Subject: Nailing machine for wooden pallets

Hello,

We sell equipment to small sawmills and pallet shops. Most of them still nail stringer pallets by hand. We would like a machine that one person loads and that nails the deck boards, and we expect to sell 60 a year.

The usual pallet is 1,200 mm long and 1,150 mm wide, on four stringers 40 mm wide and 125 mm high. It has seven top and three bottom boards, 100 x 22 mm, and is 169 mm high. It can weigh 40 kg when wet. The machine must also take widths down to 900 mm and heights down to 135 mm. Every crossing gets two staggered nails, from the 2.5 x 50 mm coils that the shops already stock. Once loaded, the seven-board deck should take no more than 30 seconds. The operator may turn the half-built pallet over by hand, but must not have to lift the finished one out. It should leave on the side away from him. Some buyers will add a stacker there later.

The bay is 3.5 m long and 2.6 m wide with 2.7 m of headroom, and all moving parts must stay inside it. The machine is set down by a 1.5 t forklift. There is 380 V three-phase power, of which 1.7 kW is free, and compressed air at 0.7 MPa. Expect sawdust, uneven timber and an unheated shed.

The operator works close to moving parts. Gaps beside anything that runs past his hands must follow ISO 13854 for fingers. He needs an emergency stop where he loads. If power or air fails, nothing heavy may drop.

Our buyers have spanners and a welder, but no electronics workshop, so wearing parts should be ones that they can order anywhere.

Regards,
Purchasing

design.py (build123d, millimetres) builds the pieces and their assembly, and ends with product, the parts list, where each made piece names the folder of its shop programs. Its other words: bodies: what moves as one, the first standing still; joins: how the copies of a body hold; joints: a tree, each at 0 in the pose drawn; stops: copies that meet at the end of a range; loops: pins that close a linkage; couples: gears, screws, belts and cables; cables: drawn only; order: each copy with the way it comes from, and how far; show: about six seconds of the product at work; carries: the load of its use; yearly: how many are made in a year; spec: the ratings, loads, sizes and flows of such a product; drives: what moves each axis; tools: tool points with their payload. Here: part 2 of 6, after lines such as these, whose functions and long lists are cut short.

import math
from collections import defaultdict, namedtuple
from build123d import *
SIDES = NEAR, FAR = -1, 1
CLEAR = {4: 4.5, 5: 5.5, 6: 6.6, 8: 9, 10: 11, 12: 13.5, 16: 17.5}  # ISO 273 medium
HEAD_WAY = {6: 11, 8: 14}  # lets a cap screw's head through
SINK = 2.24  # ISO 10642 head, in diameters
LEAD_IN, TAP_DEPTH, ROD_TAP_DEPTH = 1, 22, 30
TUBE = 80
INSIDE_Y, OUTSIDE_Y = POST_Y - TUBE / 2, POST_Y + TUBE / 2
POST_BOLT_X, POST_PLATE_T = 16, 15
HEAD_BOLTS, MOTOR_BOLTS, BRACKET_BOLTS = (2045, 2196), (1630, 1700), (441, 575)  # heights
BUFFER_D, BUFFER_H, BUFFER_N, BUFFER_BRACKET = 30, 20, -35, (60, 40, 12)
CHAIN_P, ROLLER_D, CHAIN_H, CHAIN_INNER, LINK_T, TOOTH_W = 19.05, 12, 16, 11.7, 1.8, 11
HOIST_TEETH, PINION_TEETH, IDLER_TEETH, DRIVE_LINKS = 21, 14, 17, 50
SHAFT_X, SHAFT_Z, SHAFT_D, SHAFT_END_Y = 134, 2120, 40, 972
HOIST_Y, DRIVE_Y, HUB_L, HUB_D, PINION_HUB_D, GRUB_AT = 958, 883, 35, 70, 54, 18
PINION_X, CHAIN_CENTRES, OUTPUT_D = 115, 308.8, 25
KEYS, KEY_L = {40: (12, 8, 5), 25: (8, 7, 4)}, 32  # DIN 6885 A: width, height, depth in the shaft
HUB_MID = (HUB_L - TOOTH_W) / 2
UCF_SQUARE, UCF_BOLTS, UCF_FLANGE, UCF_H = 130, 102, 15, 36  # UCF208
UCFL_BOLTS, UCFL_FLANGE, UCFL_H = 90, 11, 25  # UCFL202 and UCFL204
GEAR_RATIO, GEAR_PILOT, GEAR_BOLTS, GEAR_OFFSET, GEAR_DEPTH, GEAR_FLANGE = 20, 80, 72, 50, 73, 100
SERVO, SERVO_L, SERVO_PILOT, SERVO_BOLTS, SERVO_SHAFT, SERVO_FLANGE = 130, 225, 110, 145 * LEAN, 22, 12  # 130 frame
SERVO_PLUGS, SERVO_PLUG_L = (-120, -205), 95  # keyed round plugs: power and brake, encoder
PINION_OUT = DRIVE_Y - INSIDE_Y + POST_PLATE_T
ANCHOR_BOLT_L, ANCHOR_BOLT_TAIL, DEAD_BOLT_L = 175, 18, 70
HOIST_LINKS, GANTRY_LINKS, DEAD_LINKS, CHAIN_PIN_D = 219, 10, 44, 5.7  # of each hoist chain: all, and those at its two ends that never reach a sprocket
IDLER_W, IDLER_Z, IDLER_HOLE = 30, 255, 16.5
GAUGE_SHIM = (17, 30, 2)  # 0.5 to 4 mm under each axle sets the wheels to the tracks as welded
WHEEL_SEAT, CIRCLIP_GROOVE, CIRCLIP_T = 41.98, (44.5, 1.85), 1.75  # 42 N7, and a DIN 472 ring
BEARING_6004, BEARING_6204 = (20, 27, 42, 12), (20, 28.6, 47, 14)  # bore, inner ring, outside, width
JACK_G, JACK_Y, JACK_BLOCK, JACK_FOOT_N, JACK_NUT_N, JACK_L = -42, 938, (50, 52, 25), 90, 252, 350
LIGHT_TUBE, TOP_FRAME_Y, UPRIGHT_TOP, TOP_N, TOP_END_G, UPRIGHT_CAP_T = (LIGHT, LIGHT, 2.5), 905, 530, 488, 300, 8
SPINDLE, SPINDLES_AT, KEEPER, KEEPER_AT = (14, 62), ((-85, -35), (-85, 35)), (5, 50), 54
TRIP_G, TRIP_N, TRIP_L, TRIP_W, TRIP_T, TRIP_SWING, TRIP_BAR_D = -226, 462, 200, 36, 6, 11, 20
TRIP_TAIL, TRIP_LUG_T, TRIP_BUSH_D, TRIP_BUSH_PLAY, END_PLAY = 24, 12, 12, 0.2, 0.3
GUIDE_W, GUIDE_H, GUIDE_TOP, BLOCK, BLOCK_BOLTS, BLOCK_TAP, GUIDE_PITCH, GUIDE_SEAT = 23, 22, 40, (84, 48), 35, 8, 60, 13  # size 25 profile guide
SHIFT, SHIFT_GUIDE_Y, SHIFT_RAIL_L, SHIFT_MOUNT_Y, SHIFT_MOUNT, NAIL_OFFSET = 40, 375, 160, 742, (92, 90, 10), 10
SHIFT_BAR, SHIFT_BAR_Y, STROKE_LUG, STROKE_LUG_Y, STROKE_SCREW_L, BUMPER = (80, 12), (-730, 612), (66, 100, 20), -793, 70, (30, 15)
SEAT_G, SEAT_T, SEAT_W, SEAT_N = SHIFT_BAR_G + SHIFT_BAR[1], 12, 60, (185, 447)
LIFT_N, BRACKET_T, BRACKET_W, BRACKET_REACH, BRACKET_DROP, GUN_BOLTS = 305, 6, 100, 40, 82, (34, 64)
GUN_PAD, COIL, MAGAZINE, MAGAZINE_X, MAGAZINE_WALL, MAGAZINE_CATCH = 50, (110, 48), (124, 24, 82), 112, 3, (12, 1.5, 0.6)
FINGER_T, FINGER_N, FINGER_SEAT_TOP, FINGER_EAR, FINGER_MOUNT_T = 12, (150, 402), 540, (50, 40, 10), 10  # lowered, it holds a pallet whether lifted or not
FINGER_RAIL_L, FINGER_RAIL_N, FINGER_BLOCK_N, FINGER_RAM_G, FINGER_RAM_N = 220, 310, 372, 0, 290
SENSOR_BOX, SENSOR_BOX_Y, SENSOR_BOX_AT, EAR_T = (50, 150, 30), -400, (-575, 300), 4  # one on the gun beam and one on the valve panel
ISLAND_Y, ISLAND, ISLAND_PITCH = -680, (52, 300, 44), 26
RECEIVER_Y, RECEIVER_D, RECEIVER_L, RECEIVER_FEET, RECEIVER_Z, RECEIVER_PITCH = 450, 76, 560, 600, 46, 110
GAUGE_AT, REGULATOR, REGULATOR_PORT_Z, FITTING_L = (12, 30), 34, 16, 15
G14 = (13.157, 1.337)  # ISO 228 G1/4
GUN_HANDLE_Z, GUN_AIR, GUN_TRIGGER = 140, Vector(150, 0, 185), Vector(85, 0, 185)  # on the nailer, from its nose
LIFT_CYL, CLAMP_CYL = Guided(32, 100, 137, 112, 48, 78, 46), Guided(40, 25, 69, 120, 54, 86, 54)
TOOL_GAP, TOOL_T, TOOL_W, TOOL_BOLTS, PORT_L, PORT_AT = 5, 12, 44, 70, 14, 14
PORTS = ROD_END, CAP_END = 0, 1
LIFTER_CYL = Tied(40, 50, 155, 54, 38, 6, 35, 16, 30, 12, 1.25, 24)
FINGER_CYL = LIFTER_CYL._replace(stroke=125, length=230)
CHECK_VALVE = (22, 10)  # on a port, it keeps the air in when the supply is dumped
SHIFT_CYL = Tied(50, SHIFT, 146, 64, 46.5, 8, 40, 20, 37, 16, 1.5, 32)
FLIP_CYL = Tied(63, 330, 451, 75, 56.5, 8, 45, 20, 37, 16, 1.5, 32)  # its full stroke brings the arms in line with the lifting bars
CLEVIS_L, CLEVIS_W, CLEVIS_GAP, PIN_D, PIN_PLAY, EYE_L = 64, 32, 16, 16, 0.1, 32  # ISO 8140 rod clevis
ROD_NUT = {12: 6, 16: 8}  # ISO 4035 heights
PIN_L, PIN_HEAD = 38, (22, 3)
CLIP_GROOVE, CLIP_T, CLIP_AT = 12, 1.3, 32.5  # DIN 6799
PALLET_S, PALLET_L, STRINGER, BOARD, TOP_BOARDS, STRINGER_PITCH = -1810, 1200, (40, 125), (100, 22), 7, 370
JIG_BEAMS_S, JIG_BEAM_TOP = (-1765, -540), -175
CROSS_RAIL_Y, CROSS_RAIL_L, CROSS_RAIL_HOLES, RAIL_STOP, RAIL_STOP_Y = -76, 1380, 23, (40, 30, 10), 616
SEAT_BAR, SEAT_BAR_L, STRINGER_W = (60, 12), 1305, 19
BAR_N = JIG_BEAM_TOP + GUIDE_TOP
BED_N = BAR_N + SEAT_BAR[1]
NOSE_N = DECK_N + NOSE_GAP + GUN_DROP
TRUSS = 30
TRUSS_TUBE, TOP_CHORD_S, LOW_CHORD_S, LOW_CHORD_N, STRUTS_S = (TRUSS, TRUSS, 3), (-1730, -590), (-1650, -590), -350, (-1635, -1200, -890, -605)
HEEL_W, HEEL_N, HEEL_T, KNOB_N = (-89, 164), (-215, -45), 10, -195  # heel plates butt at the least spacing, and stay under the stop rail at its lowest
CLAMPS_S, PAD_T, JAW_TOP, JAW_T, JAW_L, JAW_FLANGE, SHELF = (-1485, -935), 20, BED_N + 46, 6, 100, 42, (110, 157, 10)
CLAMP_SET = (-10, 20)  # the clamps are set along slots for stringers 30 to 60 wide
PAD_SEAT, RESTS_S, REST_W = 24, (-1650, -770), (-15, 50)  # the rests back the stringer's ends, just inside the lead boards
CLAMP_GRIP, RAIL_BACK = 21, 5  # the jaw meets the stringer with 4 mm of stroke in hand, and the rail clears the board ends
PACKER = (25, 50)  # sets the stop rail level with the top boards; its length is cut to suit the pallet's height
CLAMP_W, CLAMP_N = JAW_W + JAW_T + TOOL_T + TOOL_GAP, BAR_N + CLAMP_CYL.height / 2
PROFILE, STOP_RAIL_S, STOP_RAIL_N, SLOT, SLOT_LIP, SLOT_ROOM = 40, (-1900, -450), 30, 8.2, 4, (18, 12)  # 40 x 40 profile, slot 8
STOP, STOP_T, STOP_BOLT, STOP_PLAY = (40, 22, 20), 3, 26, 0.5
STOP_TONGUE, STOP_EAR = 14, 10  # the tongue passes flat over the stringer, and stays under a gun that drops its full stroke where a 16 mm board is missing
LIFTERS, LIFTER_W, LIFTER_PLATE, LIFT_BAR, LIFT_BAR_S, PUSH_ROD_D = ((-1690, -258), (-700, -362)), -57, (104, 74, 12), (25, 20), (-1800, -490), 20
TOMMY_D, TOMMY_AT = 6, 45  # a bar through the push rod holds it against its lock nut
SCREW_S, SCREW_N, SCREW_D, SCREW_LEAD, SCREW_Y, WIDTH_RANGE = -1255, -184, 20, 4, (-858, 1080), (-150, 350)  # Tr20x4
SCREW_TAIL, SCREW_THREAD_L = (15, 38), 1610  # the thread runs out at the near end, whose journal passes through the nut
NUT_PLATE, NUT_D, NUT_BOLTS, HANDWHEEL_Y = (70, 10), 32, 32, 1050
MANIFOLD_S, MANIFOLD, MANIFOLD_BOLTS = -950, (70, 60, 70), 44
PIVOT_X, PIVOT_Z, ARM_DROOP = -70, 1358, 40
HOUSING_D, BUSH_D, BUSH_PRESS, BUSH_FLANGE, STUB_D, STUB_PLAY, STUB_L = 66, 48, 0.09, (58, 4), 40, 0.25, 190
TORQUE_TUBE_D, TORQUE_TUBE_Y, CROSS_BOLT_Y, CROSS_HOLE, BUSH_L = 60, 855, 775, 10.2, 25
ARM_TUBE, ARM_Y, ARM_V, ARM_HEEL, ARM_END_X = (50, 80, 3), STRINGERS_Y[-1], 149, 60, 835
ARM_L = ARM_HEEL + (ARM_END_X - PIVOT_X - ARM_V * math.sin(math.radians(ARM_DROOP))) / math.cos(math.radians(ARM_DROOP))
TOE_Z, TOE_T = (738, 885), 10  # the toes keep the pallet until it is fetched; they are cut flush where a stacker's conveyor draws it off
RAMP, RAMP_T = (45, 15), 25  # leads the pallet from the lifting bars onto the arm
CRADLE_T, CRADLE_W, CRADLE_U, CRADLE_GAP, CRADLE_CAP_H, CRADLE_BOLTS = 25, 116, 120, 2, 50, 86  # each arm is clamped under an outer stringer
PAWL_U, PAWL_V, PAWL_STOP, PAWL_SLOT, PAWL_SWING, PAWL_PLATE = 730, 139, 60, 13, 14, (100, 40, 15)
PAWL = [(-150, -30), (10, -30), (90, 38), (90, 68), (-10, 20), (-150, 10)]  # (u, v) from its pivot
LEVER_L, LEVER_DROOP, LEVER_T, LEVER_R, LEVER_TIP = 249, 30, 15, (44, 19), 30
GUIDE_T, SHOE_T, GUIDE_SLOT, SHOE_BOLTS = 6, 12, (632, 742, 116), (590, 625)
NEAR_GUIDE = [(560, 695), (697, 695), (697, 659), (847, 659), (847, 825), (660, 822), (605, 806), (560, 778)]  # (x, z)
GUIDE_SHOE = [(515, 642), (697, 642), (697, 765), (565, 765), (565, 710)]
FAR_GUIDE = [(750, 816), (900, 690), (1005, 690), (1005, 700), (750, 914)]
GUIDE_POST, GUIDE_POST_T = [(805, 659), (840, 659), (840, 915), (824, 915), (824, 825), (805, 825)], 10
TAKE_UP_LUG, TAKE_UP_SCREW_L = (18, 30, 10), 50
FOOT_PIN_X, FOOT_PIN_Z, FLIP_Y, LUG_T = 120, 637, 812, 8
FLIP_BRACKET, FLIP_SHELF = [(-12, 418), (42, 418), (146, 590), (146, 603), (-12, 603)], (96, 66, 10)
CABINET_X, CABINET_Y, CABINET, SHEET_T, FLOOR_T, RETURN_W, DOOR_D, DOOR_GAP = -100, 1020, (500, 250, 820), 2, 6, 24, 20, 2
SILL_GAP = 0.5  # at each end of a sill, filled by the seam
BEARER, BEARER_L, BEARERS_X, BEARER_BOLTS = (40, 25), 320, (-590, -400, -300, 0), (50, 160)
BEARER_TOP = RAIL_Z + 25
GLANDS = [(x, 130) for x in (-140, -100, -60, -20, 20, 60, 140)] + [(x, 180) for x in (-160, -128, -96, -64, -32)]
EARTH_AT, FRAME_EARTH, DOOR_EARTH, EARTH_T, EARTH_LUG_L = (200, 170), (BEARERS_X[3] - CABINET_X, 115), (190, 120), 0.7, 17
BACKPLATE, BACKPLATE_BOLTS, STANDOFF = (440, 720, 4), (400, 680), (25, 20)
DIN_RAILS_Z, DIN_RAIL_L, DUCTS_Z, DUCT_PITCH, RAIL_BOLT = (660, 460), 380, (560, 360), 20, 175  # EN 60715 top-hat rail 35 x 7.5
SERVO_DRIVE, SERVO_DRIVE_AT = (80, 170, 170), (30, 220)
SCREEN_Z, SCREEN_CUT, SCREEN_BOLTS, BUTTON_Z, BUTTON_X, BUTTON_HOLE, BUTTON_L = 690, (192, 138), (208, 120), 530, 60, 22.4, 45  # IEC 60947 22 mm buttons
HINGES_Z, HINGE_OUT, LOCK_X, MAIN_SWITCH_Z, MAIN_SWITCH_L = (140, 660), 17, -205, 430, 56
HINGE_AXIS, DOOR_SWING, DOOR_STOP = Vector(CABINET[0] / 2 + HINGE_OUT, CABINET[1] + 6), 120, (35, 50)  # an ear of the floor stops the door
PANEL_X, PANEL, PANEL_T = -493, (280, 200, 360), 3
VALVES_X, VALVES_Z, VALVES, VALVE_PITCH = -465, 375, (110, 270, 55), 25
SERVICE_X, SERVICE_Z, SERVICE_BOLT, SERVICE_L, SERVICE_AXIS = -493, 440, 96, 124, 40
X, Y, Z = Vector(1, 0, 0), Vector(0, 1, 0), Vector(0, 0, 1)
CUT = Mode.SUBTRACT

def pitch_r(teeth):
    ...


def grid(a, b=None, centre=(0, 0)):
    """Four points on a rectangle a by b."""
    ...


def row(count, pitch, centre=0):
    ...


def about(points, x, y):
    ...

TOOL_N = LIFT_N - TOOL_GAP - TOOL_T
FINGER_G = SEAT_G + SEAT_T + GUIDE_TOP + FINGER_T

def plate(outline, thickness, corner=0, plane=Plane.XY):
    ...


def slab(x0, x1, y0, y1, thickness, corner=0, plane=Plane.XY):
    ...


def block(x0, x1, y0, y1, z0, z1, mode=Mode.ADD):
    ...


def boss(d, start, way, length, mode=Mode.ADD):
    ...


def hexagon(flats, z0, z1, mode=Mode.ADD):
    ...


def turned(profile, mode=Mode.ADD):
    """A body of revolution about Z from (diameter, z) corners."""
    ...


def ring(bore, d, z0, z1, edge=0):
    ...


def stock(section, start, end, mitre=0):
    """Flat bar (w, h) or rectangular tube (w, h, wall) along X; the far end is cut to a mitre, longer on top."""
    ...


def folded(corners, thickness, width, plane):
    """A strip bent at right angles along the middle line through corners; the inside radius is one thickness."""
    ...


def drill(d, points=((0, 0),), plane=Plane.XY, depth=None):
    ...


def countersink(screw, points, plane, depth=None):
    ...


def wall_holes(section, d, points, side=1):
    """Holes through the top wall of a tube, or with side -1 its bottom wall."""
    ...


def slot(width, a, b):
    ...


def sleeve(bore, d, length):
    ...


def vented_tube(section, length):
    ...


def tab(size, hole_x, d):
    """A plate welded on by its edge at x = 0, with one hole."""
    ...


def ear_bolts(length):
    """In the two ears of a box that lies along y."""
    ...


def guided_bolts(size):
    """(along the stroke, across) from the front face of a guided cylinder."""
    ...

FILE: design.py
def make_drag_finger():
    """Its x is n from the middle of its guide block, which takes the pallet's push."""
    with BuildPart() as p:
        slab(*(n - FINGER_BLOCK_N for n in FINGER_N), *row(2, SEAT_W), FINGER_T, 8)
        countersink(6, grid(BLOCK_BOLTS), Plane.XY.offset(FINGER_T))
    return p.part


def make_finger_ear():
    """A fork between the two nuts on the piston rod."""
    reach = FINGER_RAM_G - FINGER_G
    with BuildPart() as p:
        add(tab(FINGER_EAR, reach, CLEAR[12]))
        slot(CLEAR[12], (reach, 0), (FINGER_EAR[0], 0))
    return p.part


# ---------------------------------------------------------------- jig


def make_seat_bar():
    """Drilled once its support is welded, so that all four span the rails alike."""
    with BuildPart() as p:
        stock(SEAT_BAR, 0, SEAT_BAR_L)
        countersink(6, [hole for s in JIG_BEAMS_S for hole in grid(BLOCK_BOLTS, centre=(s - PALLET_S, 0))], Plane.XY.offset(SEAT_BAR[1] / 2))
    return p.part


def nut_plate_seat(x):
    """The screw's head passes the far wall and bears on the near one."""
    drill(CLEAR[8], [(x, 0)], Plane.XZ)
    drill(HEAD_WAY[8], [(x, 0)], Plane.XZ.offset(-TRUSS / 2), TRUSS / 2)


def make_top_chord():
    with BuildPart() as p:
        stock(TRUSS_TUBE, 0, TOP_CHORD_S[1] - TOP_CHORD_S[0])
        nut_plate_seat(SCREW_S - TOP_CHORD_S[0])
    return p.part


def make_low_chord():
    with BuildPart() as p:
        stock(TRUSS_TUBE, 0, LOW_CHORD_S[1] - LOW_CHORD_S[0])
        nut_plate_seat(SCREW_S - LOW_CHORD_S[0])
        for d, side in ((CLEAR[6], -1), (HEAD_WAY[6], 1)):
            wall_holes(TRUSS_TUBE, d, [(s - LOW_CHORD_S[0], 0) for s in row(2, MANIFOLD_BOLTS, MANIFOLD_S)], side)
    return p.part


def make_strut():
    return vented_tube(TRUSS_TUBE, BAR_N - LOW_CHORD_N - 1.5 * TRUSS)


def make_heel_plate():
    """Its x is w and its y is n; stringers stand on it."""
    with BuildPart() as p:
        slab(*HEEL_W, *HEEL_N, HEEL_T, 10)
        drill(10, [(0, KNOB_N)])
    return p.part


def make_stringer_pad():
    """Holds the stringer one board above the bed, and is the fixed jaw."""
    back, face, top = -SEAT_BAR[0] / 2, STRINGER_W - STRINGER[0] / 2, JAW_TOP - BED_N
    front = face + PAD_SEAT
    with BuildPart() as p:
        plate([(back, 0), (front, 0), (front, BOARD[1]), (face, BOARD[1]), (face, top - 5), (face - 3, top), (back, top)], PAD_T)
    return p.part


def make_stringer_rest():
    with BuildPart() as p:
        slab(*REST_W, 0, BOARD[1], PAD_T)
    return p.part


def make_clamp_shelf():
    """Its x is w from the chord's side."""
    with BuildPart() as p:
        slab(0, SHELF[1], -SHELF[0] / 2, SHELF[0] / 2, SHELF[2])
        fillet(p.edges().filter_by(Axis.Z).group_by(Axis.X)[-1], 8)
        bolts = [CLAMP_W - TRUSS / 2 - z for z, _ in guided_bolts(CLAMP_CYL)]
        for y in row(2, CLAMP_CYL.bolts):
            slot(CLEAR[8], (min(bolts) + CLAMP_SET[0], y), (max(bolts) + CLAMP_SET[1], y))
    return p.part


def make_inner_jaw():
    with BuildPart() as p:
        slab(BED_N + 2 - CLAMP_N, JAW_TOP - CLAMP_N, -JAW_L / 2, JAW_L / 2, JAW_T, 4)
        countersink(6, [(0, y) for y in row(2, TOOL_BOLTS)], Plane.XY.offset(JAW_T))
    return p.part


def make_outer_jaw():
    """Rises to a flange that carries the stop rail."""
    top = STOP_RAIL_N - PROFILE / 2 - PACKER[1] - CLAMP_N - JAW_T / 2
    with BuildPart() as p:
        folded([(BED_N + 2 - CLAMP_N, JAW_T / 2), (top, JAW_T / 2), (top, JAW_T - JAW_FLANGE)], JAW_T, JAW_L, Plane.XZ)
        countersink(6, [(0, y) for y in row(2, TOOL_BOLTS)], Plane.XY.offset(JAW_T))
        drill(CLEAR[6], [(0, JAW_T - RAIL_BACK - PROFILE / 2)], Plane.YZ)
    return p.part


def make_rail_packer():
    return sleeve(CLEAR[6], *PACKER)


def make_stop_rail():
    face, (room, depth) = PROFILE / 2, SLOT_ROOM
    half = [(face + 1, SLOT / 2), (face - SLOT_LIP, SLOT / 2), (face - SLOT_LIP, room / 2), (face - depth + 4, room / 2), (face - depth, room / 2 - 4)]
    with BuildPart() as p:
        with BuildSketch(Plane.YZ):
            RectangleRounded(PROFILE, PROFILE, 2)
            with PolarLocations(0, 4):
                Polygon(*half, *[(a, -b) for a, b in half[::-1]], align=None, mode=CUT)
            Circle(3.4, mode=CUT)
        extrude(amount=STOP_RAIL_S[1] - STOP_RAIL_S[0])
    return p.part


def make_board_stop():
    """Lies on the rail at z = 0; the board rests at x = 0, against the tongue's edge."""
    (length, reach, width), t = STOP, STOP_T / 2
    with BuildPart() as p:
        slab(-length, -STOP_TONGUE, -width, STOP_EAR, STOP_T)
        folded([(-width, t), (t, t), (t, reach)], STOP_T, STOP_TONGUE, Plane.YZ.offset(-STOP_TONGUE / 2))
        slot(STOP_T, *[(-STOP_TONGUE - t, y) for y in (-STOP_T, STOP_EAR)])  # bend relief
        drill(CLEAR[6], [(-STOP_BOLT, 0)])
    return p.part


def make_lifter_plate():
    reach = -LIFTER_W - TRUSS / 2
    with BuildPart() as p:
        slab(-34, LIFTER_PLATE[0] - 34, reach - LIFTER_PLATE[1], reach, LIFTER_PLATE[2])
        fillet(p.edges().filter_by(Axis.Z).group_by(Axis.Y)[0], 8)
        drill(LIFTER_CYL.pilot + 0.5)
        drill(CLEAR[6], grid(LIFTER_CYL.bolts))
    return p.part


def push_rod(face_n):
    """Screws onto a piston rod, M12x1.25, and takes the lifting bar's M8 screw."""
    length = BED_N - LIFT_BAR[1] - face_n - LIFTER_CYL.neck - ROD_NUT[12]
    with BuildPart() as p:
        ring(0, PUSH_ROD_D, 0, length, LEAD_IN)
        drill(LIFTER_CYL.thread, depth=ROD_TAP_DEPTH)
        drill(8, plane=Plane.XY.offset(length), depth=TAP_DEPTH)
        drill(TOMMY_D, [(0, TOMMY_AT)], Plane.XZ)
    return p.part


def make_short_push_rod():
    return push_rod(LIFTERS[0][1])


def make_long_push_rod():
    return push_rod(LIFTERS[1][1])


def make_lifting_bar():
    with BuildPart() as p:
        stock(LIFT_BAR, 0, LIFT_BAR_S[1] - LIFT_BAR_S[0])
        countersink(8, [(s - LIFT_BAR_S[0], 0) for s, _ in LIFTERS], Plane.XY.offset(LIFT_BAR[1] / 2))
    return p.part


def make_nut_plate():
    with BuildPart() as p:
        slab(-NUT_PLATE[0] / 2, NUT_PLATE[0] / 2, LOW_CHORD_N - TRUSS / 2 - SCREW_N, BAR_N - 4 - SCREW_N, NUT_PLATE[1], 4)
        drill(NUT_D + 0.5)
        drill(6, grid(NUT_BOLTS))
        drill(8, [(0, n - SCREW_N) for n in (LOW_CHORD_N, BAR_N - TRUSS / 2)])
    return p.part


# ---------------------------------------------------------------- flipper


def make_pivot_housing():
    with BuildPart() as p:
        turned([(BUSH_D, 0), (HOUSING_D, 0), (HOUSING_D, TUBE - LEAD_IN), (HOUSING_D - 2 * LEAD_IN, TUBE), (BUSH_D + 2 * LEAD_IN, TUBE), (BUSH_D, TUBE - LEAD_IN)])
        split(bisect_by=Plane.YZ.offset(-PIVOT_X - TUBE / 2), keep=Keep.BOTTOM)  # the flat that is welded to the post
    return p.part


def make_pivot_bush():
    d, (flange, flange_t) = BUSH_D + BUSH_PRESS, BUSH_FLANGE
    with BuildPart() as p:
        turned([(STUB_D, -flange_t), (flange, -flange_t), (flange, 0), (d, 0), (d, BUSH_L - 2), (d - 1, BUSH_L), (STUB_D + 1, BUSH_L), (STUB_D, BUSH_L - 0.5)])
    return p.part


def make_stub_axle():
    with BuildPart() as p:
        ring(0, STUB_D - STUB_PLAY, -STUB_L, 0, LEAD_IN)
        drill(CROSS_HOLE, [(0, CROSS_BOLT_Y - OUTSIDE_Y)], Plane.YZ)
    return p.part


def make_torque_tube():
    """Cold-drawn precision tube to EN 10305-1, ordered by its bore of 40 +-0.15, which takes the stub axles."""
    with BuildPart() as p:
        boss(TORQUE_TUBE_D, (-TORQUE_TUBE_Y, 0, 0), X, 2 * TORQUE_TUBE_Y)
        drill(STUB_D, plane=Plane.YZ)
        drill(CROSS_HOLE, [(y, 0) for y in row(2, 2 * CROSS_BOLT_Y)])
    return p.part


def make_arm_cradle():
    half, top = CRADLE_W / 2, ARM_V + ARM_TUBE[1] / 2 - 20
    with BuildPart() as p:
        plate([(-half, CRADLE_GAP / 2), (half, CRADLE_GAP / 2), (CRADLE_U, ARM_V - ARM_TUBE[1] / 2), (CRADLE_U, top), (-half, top)], CRADLE_T, 3)
        drill(TORQUE_TUBE_D)
        drill(12, [(u, CRADLE_T / 2) for u in row(2, CRADLE_BOLTS)], Plane.XZ.offset(-CRADLE_GAP / 2), TAP_DEPTH)
    return p.part


def make_cradle_cap():
    with BuildPart() as p:
        slab(*row(2, CRADLE_W), -CRADLE_CAP_H, -CRADLE_GAP / 2, CRADLE_T, 3)
        drill(TORQUE_TUBE_D)
        drill(CLEAR[12], [(u, CRADLE_T / 2) for u in row(2, CRADLE_BOLTS)], Plane.XZ)
    return p.part


def make_pawl_plate():
    length, height, thickness = PAWL_PLATE
    with BuildPart() as p:
        slab(*row(2, length, -PAWL_STOP / 2), *row(2, height), thickness, 5)
        drill(8, [(0, 0), (-PAWL_STOP, 0)])
    return p.part


def make_pawl():
    """Ducks under the pallet's leading bottom board; its heavy tail lifts the nose behind the board, so the pallet can't slide back."""
    play = math.degrees((PAWL_SLOT - TRIP_BUSH_D + TRIP_BUSH_PLAY) / 2 / PAWL_STOP)
    with BuildPart() as p:
        plate(PAWL, TRIP_T, 2)
        drill(TRIP_BUSH_D)
        with BuildSketch():
            with BuildLine(mode=Mode.PRIVATE):
                arc = CenterArc((0, 0), PAWL_STOP, 180 + play, PAWL_SWING - 2 * play)
            SlotArc(arc, PAWL_SLOT)
        extrude(amount=TRIP_T, mode=CUT)
    return p.part


def make_flipper_arm():
    with BuildPart() as p:
        stock(ARM_TUBE, 0, ARM_L, -ARM_DROOP)
    return p.part


def make_arm_ramp():
    (run, drop), half = RAMP, ARM_TUBE[1] / 2
    with BuildPart() as p:
        plate([(0, -half), (0, half), (-run, half - drop), (-run, half - 2 * drop)], RAMP_T)
    return p.part


def make_arm_toe():
    with BuildPart() as p:
        slab(0, TOE_Z[1] - TOE_Z[0], -ARM_TUBE[0] / 2, ARM_TUBE[0] / 2, TOE_T, 4)
    return p.part


def make_flipper_lever():
    """The eye hangs below the arm, so that the clevis clears it when raised."""
    hub, eye = LEVER_R
    with BuildPart() as p:
        with BuildSketch():
            Polygon((0, -hub), (LEVER_L - 2.5 * eye, 0), (LEVER_L + eye, 0), (LEVER_L + eye, LEVER_TIP), (0, hub), align=None)
            Circle(hub)
            with Locations((LEVER_L, 0)):
                Circle(eye)
        extrude(amount=LEVER_T)
        drill(TORQUE_TUBE_D + 0.4)
        drill(PIN_D, [(LEVER_L, 0)])
    return p.part


def make_near_guide():
    x, z, length = GUIDE_SLOT
    with BuildPart() as p:
        plate(about(NEAR_GUIDE, x, z), GUIDE_T, 4)
        slot(CLEAR[12], (CLEAR[12] / 2 - length / 2, 0), (length / 2 - CLEAR[12] / 2, 0))
    return p.part


def make_guide_shoe():
    x, z, _ = GUIDE_SLOT
    with BuildPart() as p:
        plate(about(GUIDE_SHOE, x, z), SHOE_T, 4)
        drill(12, [(bolt - x, 0) for bolt in SHOE_BOLTS])
    return p.part


def make_guide_post():
    with BuildPart() as p:
        plate(about(GUIDE_POST, *GUIDE_POST[0]), GUIDE_POST_T, 3)
    return p.part


def make_take_up_lug():
    return tab(TAKE_UP_LUG, TAKE_UP_LUG[0] / 2, 8)


def make_far_guide():
    with BuildPart() as p:
        plate(about(FAR_GUIDE, *FAR_GUIDE[0]), GUIDE_T, 4)
    return p.part


def make_cylinder_bracket():
    with BuildPart() as p:
        plate(about(FLIP_BRACKET, POST_BOLT_X, BRACKET_BOLTS[0]), POST_PLATE_T, 3)
        drill(12, [(0, z - BRACKET_BOLTS[0]) for z in BRACKET_BOLTS])
    return p.part


def make_cylinder_shelf():
    with BuildPart() as p:
        slab(-FLIP_SHELF[0], 0, 0, FLIP_SHELF[1], FLIP_SHELF[2])
        fillet(p.edges().filter_by(Axis.Z).group_by(Axis.Y)[-1], 6)
    return p.part


def make_cylinder_lug():
    rise = FOOT_PIN_Z - FLIP_BRACKET[-1][1]
    return tab((rise + 20, 44, LUG_T), rise, PIN_D + 0.25)


def make_clevis_pin():
    d, (head, head_l) = PIN_D - PIN_PLAY, PIN_HEAD
    with BuildPart() as p:
        turned([(0, -head_l), (head, -head_l), (head, 0), (d, 0), (d, PIN_L - LEAD_IN), (d - 2 * LEAD_IN, PIN_L), (0, PIN_L)])
        turned([(CLIP_GROOVE, CLIP_AT), (PIN_D, CLIP_AT), (PIN_D, CLIP_AT + CLIP_T + 0.05), (CLIP_GROOVE, CLIP_AT + CLIP_T + 0.05)], CUT)
    return p.part


# ---------------------------------------------------------------- cabinet and valve panel


def make_cabinet_shell():
    x, y, t = CABINET[0] / 2 - SHEET_T / 2, CABINET[1] - SHEET_T / 2, SHEET_T / 2
    mouth, height = CABINET[0] / 2 - RETURN_W, CABINET[2] - FLOOR_T - SHEET_T
    with BuildPart() as p:
        folded([(-mouth, y), (-x, y), (-x, t), (x, t), (x, y), (mouth, y)], SHEET_T, height, Plane.XZ)
    return p.part


def make_cabinet_roof():
    with BuildPart() as p:
        slab(-CABINET[0] / 2, CABINET[0] / 2, 0, CABINET[1], SHEET_T, 2 * SHEET_T)
    return p.part


def make_cabinet_sill():
    """Closes the sealing face above and below the opening."""
    with BuildPart() as p:
        slab(*row(2, CABINET[0] - 2 * (RETURN_W + SILL_GAP)), *row(2, RETURN_W), SHEET_T)
    return p.part


def make_cabinet_floor():
    face = CABINET[1] + DOOR_GAP + DOOR_D - HINGE_AXIS.Y
    with BuildPart() as p:
        slab(-CABINET[0] / 2, CABINET[0] / 2, 0, CABINET[1], FLOOR_T, 2 * SHEET_T)
        slab(-DOOR_STOP[1], 3 * DOOR_STOP[1], face, face + DOOR_STOP[0], FLOOR_T, 10, Plane(HINGE_AXIS, X.rotate(Axis.Z, -DOOR_SWING), Z))
        drill(CLEAR[8], [(x - CABINET_X, y) for x in BEARERS_X[2:] for y in BEARER_BOLTS])
        drill(16, GLANDS)  # M16x1.5 glands
        drill(6, [EARTH_AT])
        drill(CLEAR[6], [FRAME_EARTH])
    return p.part


def make_cabinet_door():
    """Lies on its outer face; its y points down the cabinet, from the middle."""
    (w, _, h), t = CABINET, SHEET_T / 2
    with BuildPart() as p:
        for span, width, plane in ((w, h, Plane.XZ), (h, w, Plane.YZ)):
            folded([(t - span / 2, DOOR_D), (t - span / 2, t), (span / 2 - t, t), (span / 2 - t, DOOR_D)], SHEET_T, width - 4 * SHEET_T, plane)
        with BuildSketch():
            with Locations((0, h / 2 - SCREEN_Z)):
                RectangleRounded(*SCREEN_CUT, 2)
        extrude(amount=SHEET_T, mode=CUT)
        drill(CLEAR[4], grid(*SCREEN_BOLTS, (0, h / 2 - SCREEN_Z)))
        drill(BUTTON_HOLE, [(-LOCK_X, 0), (0, h / 2 - MAIN_SWITCH_Z), *((x, h / 2 - BUTTON_Z) for x in row(2, 2 * BUTTON_X))])
    return p.part


def make_standoff():
    return sleeve(6, *STANDOFF)


def make_backplate():
    """Its y points down the cabinet, from the middle."""
    middle = CABINET[2] / 2
    with BuildPart() as p:
        slab(*row(2, BACKPLATE[0]), *row(2, BACKPLATE[1]), BACKPLATE[2], 6)
        drill(CLEAR[6], grid(*BACKPLATE_BOLTS))
        drill(4, [(x, middle - z) for z in DIN_RAILS_Z + DUCTS_Z for x in row(2, 2 * RAIL_BOLT)])
        drill(4, [(SERVO_DRIVE_AT[0], middle - z) for z in row(2, SERVO_DRIVE[1] + 16, SERVO_DRIVE_AT[1])])
    return p.part


def make_bearer():
    start = CABINET_Y - OUTSIDE_Y
    with BuildPart() as p:
        stock(BEARER, 0, BEARER_L)
        drill(8, [(start + y, 0) for y in BEARER_BOLTS])
        drill(6, [(start + FRAME_EARTH[1], 0)])
    return p.part


def make_valve_panel():
    """Lies on the face that carries the valves; its x is the height above the bearers."""
    (w, depth, h), t = PANEL, PANEL_T / 2
    with BuildPart() as p:
        folded([(t, depth), (t, t), (h - t, t), (h - t, depth)], PANEL_T, w, Plane.XZ)
        drill(CLEAR[8], [(x - PANEL_X, y) for x in BEARERS_X[:2] for y in BEARER_BOLTS], Plane.YZ, PANEL_T + 1)
        for (x, middle), length in (((VALVES_X, VALVES_Z), VALVES[1]), (SENSOR_BOX_AT, SENSOR_BOX[1])):
            drill(CLEAR[6], [(middle + z - BEARER_TOP, x - PANEL_X) for _, z in ear_bolts(length)])
        drill(CLEAR[6], [(SERVICE_Z - BEARER_TOP, x - PANEL_X) for x in row(2, 2 * SERVICE_BOLT, SERVICE_X)])
    return p.part


# ---------------------------------------------------------------- bought parts: fasteners

FLATS = {6: 10, 8: 13, 10: 16, 12: 18, 16: 24}
HEX_HEAD = {8: 5.3, 10: 6.4, 12: 7.5, 16: 10}
NUT_H = {6: 5.2, 8: 6.8, 10: 8.4, 12: 10.8, 16: 14.8}
CAP_HEAD = {4: (7, 3), 6: (10, 5), 8: (13, 6), 12: (18, 10)}  # diameter, key
BUTTON_HEAD = {4: (7.6, 2.5), 6: (10.5, 4), 8: (14, 5)}
WASHER = {8: (8.4, 16, 1.6), 10: (10.5, 20, 2), 12: (13, 24, 2.5)}
HEAVY_WASHER = (8.4, 21, 4)  # DIN 7349


def make_hex_bolt(d, length):
    with BuildPart() as p:
        boss(d, (0, 0, 0), -Z, length)
        hexagon(FLATS[d], 0, HEX_HEAD[d])
    return p.part


def make_cap_screw(d, length):
    head, key = CAP_HEAD[d]
    with BuildPart() as p:
        turned([(0, -length), (d, -length), (d, 0), (head, 0), (head, d), (0, d)])
        hexagon(key, 0.45 * d, d, CUT)
    return p.part


def make_button_screw(d, length):
    (head, key), h = BUTTON_HEAD[d], 0.55 * d
    with BuildPart() as p:
        turned([(0, -length), (d, -length), (d, 0), (head, 0), (head, 0.3 * h), (1.3 * key, h), (0, h)])
        hexagon(key, 0.4 * h, h, CUT)
    return p.part


def make_sunk_screw(d, length):
    with BuildPart() as p:
        turned([(0, -length), (d, -length), (d, -(SINK - 1) * d / 2), (SINK * d, 0), (0, 0)])
        hexagon(BUTTON_HEAD[d][1], -0.44 * d, 0, CUT)
    return p.part

def make_set_screw(d, length):
    with BuildPart() as p:
        ring(0, d, -length, 0, 0.6)
        hexagon(d / 2, -d / 2, 0, CUT)
    return p.part


def make_nut(d, height=None):
    with BuildPart() as p:
        hexagon(FLATS[d], 0, height or NUT_H[d])
        drill(d)
    return p.part


def make_thin_nut(d):
    return make_nut(d, d / 2)


def make_sensor_nut():
    return make_thin_nut(12)


def make_rod_nut():
    return make_thin_nut(12)


def make_clevis_nut():
    return make_thin_nut(16)


def make_jack_screw():
    with BuildPart() as p:
        ring(0, 16, -JACK_L, 0, 0.6)
    return p.part


def make_washer(d):
    return sleeve(*WASHER[d])


def make_heavy_washer():
    return sleeve(*HEAVY_WASHER)


def make_gauge_shim():
    return sleeve(*GAUGE_SHIM)


def make_keeper_pin():
    d, length = KEEPER
    with BuildPart() as p:
        ring(d - 2, d, 0, length, 0.5)
    return p.part


def make_e_clip():
    with BuildPart() as p:
        ring(CLIP_GROOVE, 23, 0, CLIP_T)
        block(0, 12, -5.1, 5.1, 0, CLIP_T, CUT)
    return p.part


def make_circlip():
    with BuildPart() as p:
        ring(37, CIRCLIP_GROOVE[0], 0, CIRCLIP_T)
        block(0, 25, -4, 4, 0, CIRCLIP_T, CUT)
        for side in SIDES:
            boss(5.6, (17.5, side * 6.5, 0), Z, CIRCLIP_T)
        drill(2.5, [(17.5, side * 6.5) for side in SIDES])
    return p.part


def make_lock_nut(d):
    with BuildPart() as p:
        hexagon(FLATS[d], 0, NUT_H[d])
        ring(0, 1.4 * d, 0, NUT_H[d] + 0.3 * d, 0.1 * d)
        drill(d)
    return p.part


def make_tooth_washer():
    with BuildPart() as p:
        ring(6.4, 11, 0, EARTH_T)
        with PolarLocations(5.5, 12):
            Box(2, 0.8, 4, mode=CUT)
    return p.part


def make_earth_lug():
    with BuildPart() as p:
        boss(12, (0, 0, 0), Z, EARTH_T)
        block(-2, 2, -EARTH_LUG_L, 0, 0, EARTH_T)
        boss(4.6, (0, -EARTH_LUG_L, 2.5), Y, 8)
        drill(6.4)
    return p.part


def make_slot_nut():
    """z = 0 is the profile's face."""
    with BuildPart() as p:
        block(-10, 10, -4, 4, -SLOT_LIP, -1)
        block(-10, 10, -7.5, 7.5, -SLOT_LIP - 4.5, -SLOT_LIP)
        drill(6)
    return p.part


def key(shaft_d):
    width, height, _ = KEYS[shaft_d]
    with BuildPart() as p:
        with BuildSketch():
            SlotOverall(KEY_L, width)
        extrude(amount=height)
    return p.part


def make_shaft_key():
    return key(SHAFT_D)


def make_pinion_key():
    return key(OUTPUT_D)


# ---------------------------------------------------------------- bought parts: chain drive, bearings and guides


def keyway(shaft_d, plane):
    """A closed keyway; the plane's x runs along the shaft's axis, and the keyway opens along its z."""
    width, _, depth = KEYS[shaft_d]
    with BuildSketch(plane.offset(shaft_d / 2 - depth)) as sketch:
        SlotOverall(KEY_L, width)
    extrude(sketch.sketch, depth + 1, mode=CUT)


def make_head_shaft():
    """One length of keyed bright shaft, 40 h9, which the bearings and sprockets take as it is drawn. Its one keyway times the two chains."""
    width, _, depth = KEYS[SHAFT_D]
    with BuildPart() as p:
        ring(0, SHAFT_D, -SHAFT_END_Y, SHAFT_END_Y, LEAD_IN)
        block(SHAFT_D / 2 - depth, SHAFT_D, *row(2, width), -SHAFT_END_Y, SHAFT_END_Y, CUT)
        for side in SIDES:
            countersink(4, [(0, 0)], Plane((0, 0, side * SHAFT_END_Y), z_dir=Z * side), 8)  # centre hole
    return p.part


def toothed_disc(teeth):
    r, seat = pitch_r(teeth), ROLLER_D / 2 + 0.15
    with BuildSketch() as sketch:
        Circle(r + 5)
        with PolarLocations(r, teeth):
            Circle(seat, mode=CUT)
            Polygon((-seat / 2, -seat * 0.86), (8, -seat - 5), (8, seat + 5), (-seat / 2, seat * 0.86), align=None, mode=CUT)
    extrude(sketch.sketch, TOOTH_W / 2, both=True)


def sprocket(teeth, bore, hub):
    """Teeth about z = 0, hub above; keyway and set screw toward +x."""
    width, height, depth = KEYS[bore]
    with BuildPart() as p:
        toothed_disc(teeth)
        ring(0, hub, 0, HUB_L - TOOTH_W / 2, LEAD_IN)
        drill(bore + 0.04)
        block(0, bore / 2 - depth + height + 0.3, -width / 2 - 0.02, width / 2 + 0.02, -HUB_L, HUB_L, CUT)
        boss(8 if bore > 30 else 6, (0, 0, GRUB_AT), X, hub, CUT)
    return p.part


def make_head_sprocket():
    return sprocket(HOIST_TEETH, SHAFT_D, HUB_D)


def make_pinion():
    return sprocket(PINION_TEETH, OUTPUT_D, PINION_HUB_D)


def make_idler():
    with BuildPart() as p:
        toothed_disc(IDLER_TEETH)
        ring(0, 48, -8, 8)
        drill(26.1)
    return p.part


def make_idler_race():
    with BuildPart() as p:
        ring(16.2, 26, -IDLER_W / 2, IDLER_W / 2)
        for side in SIDES:
            ring(16.2, 30, *sorted((side * 8.1, side * 10)))
    return p.part


WRAP = math.acos((pitch_r(HOIST_TEETH) - pitch_r(PINION_TEETH)) / CHAIN_CENTRES)  # half the pinion's wrap


def drive_chain_pins():
    """Round the large sprocket at the origin and the pinion on +x; a roller lies on the axis at either end."""
    large, small = pitch_r(HOIST_TEETH), pitch_r(PINION_TEETH)
    on_large, on_small = (math.pi - WRAP) / math.tau * HOIST_TEETH, WRAP / math.tau * PINION_TEETH
    polar = lambda r, angle: Vector(r * math.cos(angle), r * math.sin(angle))
    leave, arrive, half = polar(large, WRAP), X * CHAIN_CENTRES + polar(small, WRAP), DRIVE_LINKS // 2
    pins = []
    for i in range(half + 1):
        if i <= on_large:
            pins.append(polar(large, math.pi - i * math.tau / HOIST_TEETH))
        elif half - i <= on_small:
            pins.append(X * CHAIN_CENTRES + polar(small, (half - i) * math.tau / PINION_TEETH))
        else:
            pins.append(leave + (arrive - leave) * ((i - on_large) / (half - on_large - on_small)))
    return pins + [Vector(p.X, -p.Y) for p in pins[-2::-1]]


def roller_chain(pins, rollers, first=0):
    """Alternate inner and outer link plates from pin to pin; with first = 1 it begins with an outer link."""
    links = [Location((a + b) / 2, math.degrees(math.atan2((b - a).Y, (b - a).X))) for a, b in zip(pins, pins[1:])]
    with BuildPart() as p:
        with Locations(*rollers):
            Cylinder(ROLLER_D / 2, CHAIN_INNER + 2 * LINK_T)
        for layer in (0, 1):
            with BuildSketch(*[Plane.XY.offset(side * (CHAIN_INNER / 2 + (layer + 0.5) * LINK_T) - LINK_T / 2) for side in SIDES]):
                with Locations(*links[(layer + first) % 2::2]):
                    SlotCenterToCenter(CHAIN_P, CHAIN_H - 2 * layer)
            extrude(amount=LINK_T)
    return p.part


def make_drive_chain():
    pins = drive_chain_pins()
    return roller_chain(pins, pins[:-1])


def chain_end(links):
    """Runs along +x from the pin of its connecting link."""
    pins = [X * i * CHAIN_P for i in range(links + 1)]
    with BuildPart() as p:
        add(roller_chain(pins, pins[1:], first=1))
        Cylinder(CHAIN_PIN_D / 2, CHAIN_INNER + 5 * LINK_T)
    return p.part


def make_hoist_chain():
    return chain_end(DEAD_LINKS)


def make_hoist_chain_end():
    return chain_end(GANTRY_LINKS)


def chain_anchor(length):
    """An M12 stud along -z from the eye that takes the chain's end link."""
    with BuildPart() as p:
        boss(12, (0, 0, -14), -Z, length - 14)
        slab(-8, 8, -16, 8, TOOTH_W, 4, Plane.XZ.offset(-TOOTH_W / 2))
        drill(5.8, plane=Plane.XZ)
    return p.part


def make_gantry_anchor():
    return chain_anchor(ANCHOR_BOLT_L)


def make_dead_end_anchor():
    return chain_anchor(DEAD_BOLT_L)


def insert_ring(bore, height, play=0):
    """The inner ring of a housed bearing, its collar standing out of the housing."""
    return [(bore + 0.04, 2 - play), (bore + 13 + play, 2 - play), (bore + 13 + play, 8 - play), (bore + 20 + play, 8 - play), (bore + 20 + play, height - 6 + play),
            (bore + 13 + play, height - 6 + play), (bore + 13 + play, height + 14), (bore + 0.04, height + 14)]


def bearing_insert(bore, height):
    with BuildPart() as p:
        turned(insert_ring(bore, height))
        boss(6, (0, 0, height + 7), X, bore, CUT)
    return p.part


def make_shaft_bearing():
    with BuildPart() as p:
        slab(*row(2, UCF_SQUARE), *row(2, UCF_SQUARE), UCF_FLANGE, 14)
        turned([(0, 0), (104, 0), (104, UCF_FLANGE), (94, UCF_H), (0, UCF_H)])
        drill(SHAFT_D + 8)
        turned(insert_ring(SHAFT_D, UCF_H, 0.06), CUT)
        drill(16, grid(UCF_BOLTS))
    return p.part


def make_shaft_bearing_ring():
    return bearing_insert(SHAFT_D, UCF_H)


def oval_housing(bore):
    with BuildPart() as p:
        plate([(-57, -11), (0, -32), (57, -11), (57, 11), (0, 32), (-57, 11)], UCFL_FLANGE, 9)
        boss(56, (0, 0, 0), Z, UCFL_H)
        drill(bore + 8)
        turned(insert_ring(bore, UCFL_H, 0.06), CUT)
        drill(12, [(x, 0) for x in row(2, UCFL_BOLTS)])
    return p.part


def make_screw_bearing():
    return oval_housing(SCREW_D)


def make_screw_bearing_ring():
    return bearing_insert(SCREW_D, UCFL_H)


def make_tail_bearing():
    return oval_housing(SCREW_TAIL[0])


def make_tail_bearing_ring():
    return bearing_insert(SCREW_TAIL[0], UCFL_H)


def make_wheel_bearing_inner():
    return sleeve(BEARING_6004[0], BEARING_6004[1], BEARING_6004[3])


def make_wheel_bearing_outer():
    return sleeve(BEARING_6004[1] + 0.1, *BEARING_6004[2:])


def make_roller_inner():
    return sleeve(BEARING_6204[0], BEARING_6204[1], BEARING_6204[3])


def make_roller_outer():
    return sleeve(BEARING_6204[1] + 0.1, *BEARING_6204[2:])


def make_gearbox_case():
    """Output along +z from the mounting face; the input faces -x."""
    centre = (-GEAR_FLANGE, -GEAR_OFFSET, -GEAR_DEPTH)
    with BuildPart() as p:
        turned([(0, -114), (110, -114), (136, -100), (136, -12), (124, 0), (GEAR_PILOT, 0), (GEAR_PILOT, 4), (0, 4)])
        boss(86, centre, X, GEAR_FLANGE + 58)
        slab(*row(2, SERVO), *row(2, SERVO), 16, 10, Plane(centre, Y, X))
        boss(OUTPUT_D + 0.1, (0, 0, -104), Z, 110, CUT)
        boss(78, (0, 0, -GEAR_DEPTH - 15.1), Z, 30.2, CUT)
        boss(24.1, centre, X, GEAR_FLANGE + 40.1, CUT)
        boss(40.1, centre, X, 60.1, CUT)
        boss(SERVO_PILOT + 0.1, centre, X, 5, CUT)
        drill(8, grid(SERVO_BOLTS), Plane(centre, Y, X), 16)
        drill(8, grid(GEAR_BOLTS), depth=16)
    return p.part


def make_gearbox_output():
    with BuildPart() as p:
        ring(0, OUTPUT_D, -103.9, PINION_OUT + HUB_L - 2, LEAD_IN)
        boss(74, (0, 0, -GEAR_DEPTH - 15), Z, 30)
        keyway(OUTPUT_D, Plane((0, 0, PINION_OUT + HUB_MID), Z, X))
    return p.part


def make_gearbox_input():
    """Along +z from the motor flange, with a keyed bore for the motor shaft."""
    with BuildPart() as p:
        turned([(SERVO_SHAFT, 8), (40, 8), (40, 60), (24, 60), (24, GEAR_FLANGE + 40), (0, GEAR_FLANGE + 40), (0, 55), (SERVO_SHAFT, 55)])
        block(0, 14, -3, 3, 8, 55, CUT)
    return p.part


def servo_rotor(play=0):
    """Shaft, magnet pack, brake disc and encoder disc."""
    steps = [(SERVO_SHAFT, -30, 55), (66, -130, -30), (SERVO_SHAFT, -155, -130), (80, -163, -155), (12, -200, -163), (44, -204, -200)]
    for d, z0, z1 in steps:
        boss(d + 2 * play, (0, 0, z0 - play), Z, z1 - z0 + 2 * play, CUT if play else Mode.ADD)


def make_servo_stator():
    half, cut = SERVO / 2, 40
    with BuildPart() as p:
        slab(-half, half, -half, half, SERVO_FLANGE, 10, Plane.XY.offset(-SERVO_FLANGE))
        plate([(cut - half, -half), (half - cut, -half), (half, cut - half), (half, half - cut), (half - cut, half), (cut - half, half), (-half, half - cut), (-half, cut - half)],
              170, plane=Plane.XY.offset(-170 - SERVO_FLANGE))
        ring(0, 96, -SERVO_L, -170, 4)
        boss(SERVO_PILOT, (0, 0, 0), Z, 4)
        for z in SERVO_PLUGS:
            boss(26, (0, 0, z), X, SERVO_PLUG_L)
        servo_rotor(0.1)
        drill(CLEAR[8], grid(SERVO_BOLTS))
    return p.part


def make_servo_rotor():
    with BuildPart() as p:
        servo_rotor()
        block(0, 13.5, -3, 3, 12, 52)
    return p.part


def rail_section(play):
    half = GUIDE_W / 2 + play
    side = [(half, 0), (half, 9 + play), (half - 3, 12 + play), (half - 3, 14 - play), (half, 17 - play), (half, GUIDE_H + play)]
    return side + [(-y, z) for y, z in side[::-1]]


def guide_rail(length, holes):
    with BuildPart() as p:
        plate(rail_section(0), length, plane=Plane.YZ.offset(-length / 2))
        with Locations(*[(x, 0, GUIDE_H) for x in row(holes, GUIDE_PITCH)]):
            CounterBoreHole(3.5, 5.5, GUIDE_H - GUIDE_SEAT)
    return p.part


def make_cross_rail():
    return guide_rail(CROSS_RAIL_L, CROSS_RAIL_HOLES)


def make_shift_rail():
    return guide_rail(SHIFT_RAIL_L, 3)


def make_finger_rail():
    return guide_rail(FINGER_RAIL_L, 4)


def make_guide_block():
    with BuildPart() as p:
        block(*row(2, BLOCK[0] - 24), *row(2, BLOCK[1]), 5.5, GUIDE_TOP)
        block(*row(2, BLOCK[0]), *row(2, BLOCK[1] - 2), 5.5, GUIDE_TOP - 3)  # end caps and wipers
        with BuildSketch(Plane.YZ):
            Polygon(*rail_section(0.03), align=None)
        extrude(amount=BLOCK[0], both=True, mode=CUT)
        drill(6, grid(BLOCK_BOLTS), Plane.XY.offset(GUIDE_TOP), BLOCK_TAP)
    return p.part


def make_lead_screw():
    with BuildPart() as p:
        ring(0, SCREW_TAIL[0], SCREW_Y[0], 0, LEAD_IN)
        ring(0, SCREW_D, SCREW_Y[0] + SCREW_TAIL[1], SCREW_Y[1], LEAD_IN)
        block(SCREW_D / 2 - 2, SCREW_D, -SCREW_D, SCREW_D, HANDWHEEL_Y, SCREW_Y[1], CUT)  # flat for the handwheel's set screw
    return p.part


def make_lead_nut():
    with BuildPart() as p:
        turned([(SCREW_D, -30), (NUT_D, -30), (NUT_D, 0), (58, 0), (58, 10), (SCREW_D, 10)])
        drill(CLEAR[6], grid(NUT_BOLTS))
    return p.part


def make_handwheel():
    with BuildPart() as p:
        turned([(SCREW_D + 0.04, 0), (40, 0), (40, 24), (132, 30), (136, 24), (156, 24), (160, 32), (156, 42), (136, 42), (132, 36), (0, 36), (0, 30), (SCREW_D + 0.04, 30)])
        with PolarLocations(44, 3, 60):
            Hole(18)
        boss(20, (72, 0, 40), Z, 70)
        boss(8, (0, 0, 12), X, 25, CUT)
    return p.part


def make_star_knob():
    """The M10 stud's tip is at z = 0."""
    with BuildPart() as p:
        turned([(0, 0), (8.5, 0), (10, 1), (10, 40), (20, 40), (22, 54), (50, 56), (50, 70), (0, 72)])
        with PolarLocations(28, 6):
            Hole(8)
    return p.part


def make_buffer():
    with BuildPart() as p:
        turned([(0, -10), (8, -10), (8, 0), (BUFFER_D, 0), (BUFFER_D - 4, BUFFER_H), (0, BUFFER_H)])
    return p.part


def make_shift_bumper():
    d, h = BUMPER
    with BuildPart() as p:
        ring(0, d, 0, h, LEAD_IN)
        boss(6, (0, 0, 0), -Z, 10)
    return p.part


# ---------------------------------------------------------------- bought parts: air equipment


def guided_ports(size):
    return [Vector(0, size.width / 2 + PORT_L, z) for z in (-PORT_AT, PORT_AT - size.length)]


def check_valve(port, way):
    """Its body sits between the cylinder and the port's fitting."""
    size, height = CHECK_VALVE
    slab(*row(2, size), *row(2, size), height, 3, Plane(port - way * PORT_L, Z, way))


def guided_body(size, bolt_hole, checked=()):
    """The front face is z = 0, and the tool plate goes out along +z."""
    with BuildPart() as p:
        slab(*row(2, size.height), *row(2, size.width), size.length, 4, Plane.XY.offset(-size.length))
        for number, port in enumerate(guided_ports(size)):
            boss(13, port, -Y, PORT_L)
            if number in checked:
                check_valve(port, Y)
        boss(size.bore, (0, 0, -10), -Z, size.stroke + 12, CUT)
        drill(16.06, depth=11)
        drill(16.06, [(0, y) for y in row(2, size.rods)])
        drill(bolt_hole, [(y, z) for z, y in guided_bolts(size)], Plane.YZ)
    return p.part


def guided_slide(size):
    with BuildPart() as p:
        slab(*row(2, TOOL_W), *row(2, size.width - 2), TOOL_T, 4, Plane.XY.offset(TOOL_GAP))
        for y in row(2, size.rods):
            boss(16, (0, y, TOOL_GAP), -Z, size.length + TOOL_GAP + (20 if size.stroke > 50 else 0))
        boss(16, (0, 0, TOOL_GAP), -Z, size.stroke + 20)
        boss(size.bore - 0.1, (0, 0, -10 - size.stroke), -Z, 12)
        drill(6, [(0, y) for y in row(2, TOOL_BOLTS)], Plane.XY.offset(TOOL_GAP + TOOL_T), TOOL_T - 1)
    return p.part


def make_gun_cylinder():
    return guided_body(LIFT_CYL, CLEAR[6], [ROD_END])


def make_gun_slide():
    return guided_slide(LIFT_CYL)


def make_clamp_cylinder():
    return guided_body(CLAMP_CYL, 8)


def make_clamp_slide():
    return guided_slide(CLAMP_CYL)


def tied_ports(size):
    return [Vector(size.square / 2 + PORT_L, 0, z) for z in (-PORT_AT, PORT_AT - size.length)]


def tied_barrel(size, checked=(), eye=False):
    """The front face is z = 0, and the rod goes out along +z."""
    cap = 2 * PORT_AT + 2
    with BuildPart() as p:
        for z in (-cap, -size.length):
            slab(*row(2, size.square), *row(2, size.square), cap, 5, Plane.XY.offset(z))
        boss(size.bore + 6, (0, 0, 0), -Z, size.length)
        for x, y in grid(size.bolts):
            boss(size.screw, (x, y, -cap), -Z, size.length - 2 * cap)
        boss(size.pilot, (0, 0, 0), Z, 18)
        for number, port in enumerate(tied_ports(size)):
            boss(14, port, -X, PORT_L)
            if number in checked:
                check_valve(port, X)
        if eye:
            slab(-17, 17, -size.length - EYE_L - 17, 20 - size.length, CLEVIS_GAP - 1, 16, Plane.XZ.offset(0.5 - CLEVIS_GAP / 2))
            drill(PIN_D, [(0, -size.length - EYE_L)], Plane.XZ)
        else:
            drill(size.screw, grid(size.bolts), Plane.XY.offset(-size.length), 16)
        boss(size.bore, (0, 0, -40), -Z, size.stroke + 25, CUT)
        drill(size.rod + 0.06, depth=41)
        drill(size.screw, grid(size.bolts), depth=16)
    return p.part


def tied_rod(size):
    with BuildPart() as p:
        boss(size.bore - 0.1, (0, 0, -40 - size.stroke), -Z, 25)
        boss(size.rod, (0, 0, size.neck), -Z, size.neck + 45 + size.stroke)
        boss(size.thread, (0, 0, size.neck), Z, size.thread_l)
    return p.part


def make_lifter_cylinder():
    return tied_barrel(LIFTER_CYL, [CAP_END])


def make_lifter_piston():
    return tied_rod(LIFTER_CYL)


def make_finger_cylinder():
    return tied_barrel(FINGER_CYL, PORTS)


def make_finger_piston():
    return tied_rod(FINGER_CYL)


def make_shift_cylinder():
    return tied_barrel(SHIFT_CYL)


def make_shift_piston():
    return tied_rod(SHIFT_CYL)


def make_flipper_cylinder():
    return tied_barrel(FLIP_CYL, PORTS, eye=True)


def make_flipper_piston():
    return tied_rod(FLIP_CYL)


def make_rod_clevis():
    with BuildPart() as p:
        boss(26, (0, 0, 0), Z, 24)
        slab(*row(2, CLEVIS_W), 22, CLEVIS_L + 19, CLEVIS_W, 6, Plane.XZ.offset(-CLEVIS_W / 2))
        block(-CLEVIS_W, CLEVIS_W, *row(2, CLEVIS_GAP), CLEVIS_L / 2, 2 * CLEVIS_L, CUT)
        boss(SHIFT_CYL.thread, (0, 0, 0), Z, CLEVIS_L / 2, CUT)
        drill(PIN_D, [(0, CLEVIS_L)], Plane.XZ)
    return p.part


def magazine_catches(x, mode=Mode.ADD):
    """The barbs on the door's two edges, or their notches in the magazine's floor and roof."""
    (d, low, top), (width, t, barb) = MAGAZINE, MAGAZINE_CATCH
    block(*row(2, width, x), *row(2, t, (MAGAZINE_WALL - d) / 2), low + MAGAZINE_WALL - barb, top - MAGAZINE_WALL + barb, mode)


def make_nailer():
    """The nose's tip is the origin; handle and nail track point along +x. The coil lies in the magazine with its nails along the driver."""
    pad, (d, low, top) = [TOOL_N - NOSE_N - z for z in GUN_BOLTS], MAGAZINE
    inside = (low + MAGAZINE_WALL, top - MAGAZINE_WALL)
    with BuildPart() as p:
        turned([(0, 0), (14, 0), (18, 22), (28, 30), (28, 86), (68, 90), (68, 102), (76, 106), (82, 170), (92, 205), (92, 236), (102, 238), (102, 272), (90, 290), (60, 298), (0, 298)])
        sections = []
        for x, width, height in ((20, 50, 70), (60, 36, 46), (120, 36, 42), (170, 42, 48)):
            with BuildSketch(Plane((x, 0, GUN_HANDLE_Z), Y, X), mode=Mode.PRIVATE) as section:
                RectangleRounded(width, height, 14)
            sections.append(section.sketch)
        loft(sections)
        block(-GUN_PAD, 0, -20, 20, pad[1] - 14, pad[0] + 14)  # mounting pad
        block(0, MAGAZINE_X, -7, 7, low, top)  # nail track
        boss(26, (8, 18, 62), X, 38)  # feed piston
        boss(d, (MAGAZINE_X, 0, low), Z, top - low)
        block(146, 164, -8, 8, top, GUN_HANDLE_Z)
        boss(d - 2 * MAGAZINE_WALL, (MAGAZINE_X, 0, inside[0]), Z, inside[1] - inside[0], CUT)
        block(MAGAZINE_X - d / 2, MAGAZINE_X + d / 2, -d, 0, *inside, CUT)
        block(0, MAGAZINE_X, -3.5, 3.5, *inside, CUT)  # the strip's way to the driver
        magazine_catches(MAGAZINE_X, CUT)
        boss(18, GUN_AIR, -Z, 40)
        boss(12, GUN_TRIGGER, -Z, 40)
        drill(8, depth=80)
        drill(8, [(0, z) for z in pad], Plane.YZ.offset(-GUN_PAD), 16)
    return p.part


def make_magazine_door():
    d, low, top = MAGAZINE
    with BuildPart() as p:
        ring(d - 2 * MAGAZINE_WALL, d, low + MAGAZINE_WALL, top - MAGAZINE_WALL)
        split(bisect_by=Plane.XZ)
        magazine_catches(0)
    return p.part


def island_port(station, port):
    return Vector(row(2, 22)[port], row(10, ISLAND_PITCH)[station], ISLAND[2] + 8)


def make_gun_valves():
    """Ten solenoid valves on a common base: four gun lifts, the finger, four triggers and the shift."""
    w, length, h = ISLAND
    with BuildPart() as p:
        block(*row(2, w), *row(2, length + 32), 0, 6)
        block(*row(2, w), *row(2, length), 0, 18)
        for y in row(2, length - 18):
            block(*row(2, w), y - 9, y + 9, 0, h)
        for station, y in enumerate(row(10, ISLAND_PITCH)):
            block(*row(2, w - 4), y - 11, y + 11, 0, h)
            for port in (0, 1):
                boss(12, island_port(station, port), -Z, 9)
        drill(CLEAR[6], [(0, y) for y in row(2, length + 16)])
        drill(10, [GAUGE_AT], Plane.XZ.offset(length / 2), 10)
    return p.part


def make_gauge():
    with BuildPart() as p:
        turned([(0, -8), (10, -8), (10, 0), (14, 0), (14, 20), (38, 20), (38, 42), (33, 42), (33, 40), (0, 40)])
    return p.part


def make_receiver():
    """Lies along y on two feet, with an outlet for each gun on top."""
    with BuildPart() as p:
        boss(RECEIVER_D, (0, -RECEIVER_L / 2, RECEIVER_Z), Y, RECEIVER_L)
        fillet(p.edges().filter_by(GeomType.CIRCLE), 24)
        for side in SIDES:
            block(-18, 18, side * (RECEIVER_L / 2 - 60), side * (RECEIVER_FEET / 2 + 10), 0, 6)
            block(-18, 18, side * (RECEIVER_L / 2 - 60), side * (RECEIVER_L / 2 - 40), 0, RECEIVER_Z)
            boss(18, (0, 0, RECEIVER_Z), Y * side, RECEIVER_L / 2 + 8)
        for y in row(4, RECEIVER_PITCH):
            boss(18, (0, y, RECEIVER_Z), Z, RECEIVER_D / 2 + 10)
        drill(CLEAR[6], [(0, y) for y in row(2, RECEIVER_FEET)])
    return p.part


def make_regulator():
    with BuildPart() as p:
        boss(8, (0, 0, 0), -Z, UPRIGHT_CAP_T)
        slab(*row(2, REGULATOR), *row(2, REGULATOR), 32, 4)
        turned([(0, 32), (22, 32), (22, 42), (28, 44), (26, 66), (0, 66)])
        for way in (X, Y):
            boss(G14[0], way * REGULATOR / 2 + Z * REGULATOR_PORT_Z, -way, 10, CUT)
    return p.part


def make_push_in_fitting():
    with BuildPart() as p:
        turned([(0, -7), (G14[0], -7), (G14[0], FITTING_L), (0, FITTING_L)])
        hexagon(16, 0, 9)
        drill(6)
    return p.part


def make_manifold():
    """Shares four lines out to a support's cylinders; its top is z = 0."""
    with BuildPart() as p:
        slab(*row(2, MANIFOLD[0]), -MANIFOLD[2], 0, MANIFOLD[1], 3, Plane.XZ.offset(-MANIFOLD[1] / 2))
        drill(6, [(x, 0) for x in row(2, MANIFOLD_BOLTS)], depth=12)
    return p.part


def valve_port(station, port):
    return Vector(row(2, 30)[port], row(9, VALVE_PITCH)[station], VALVES[2] + 10)
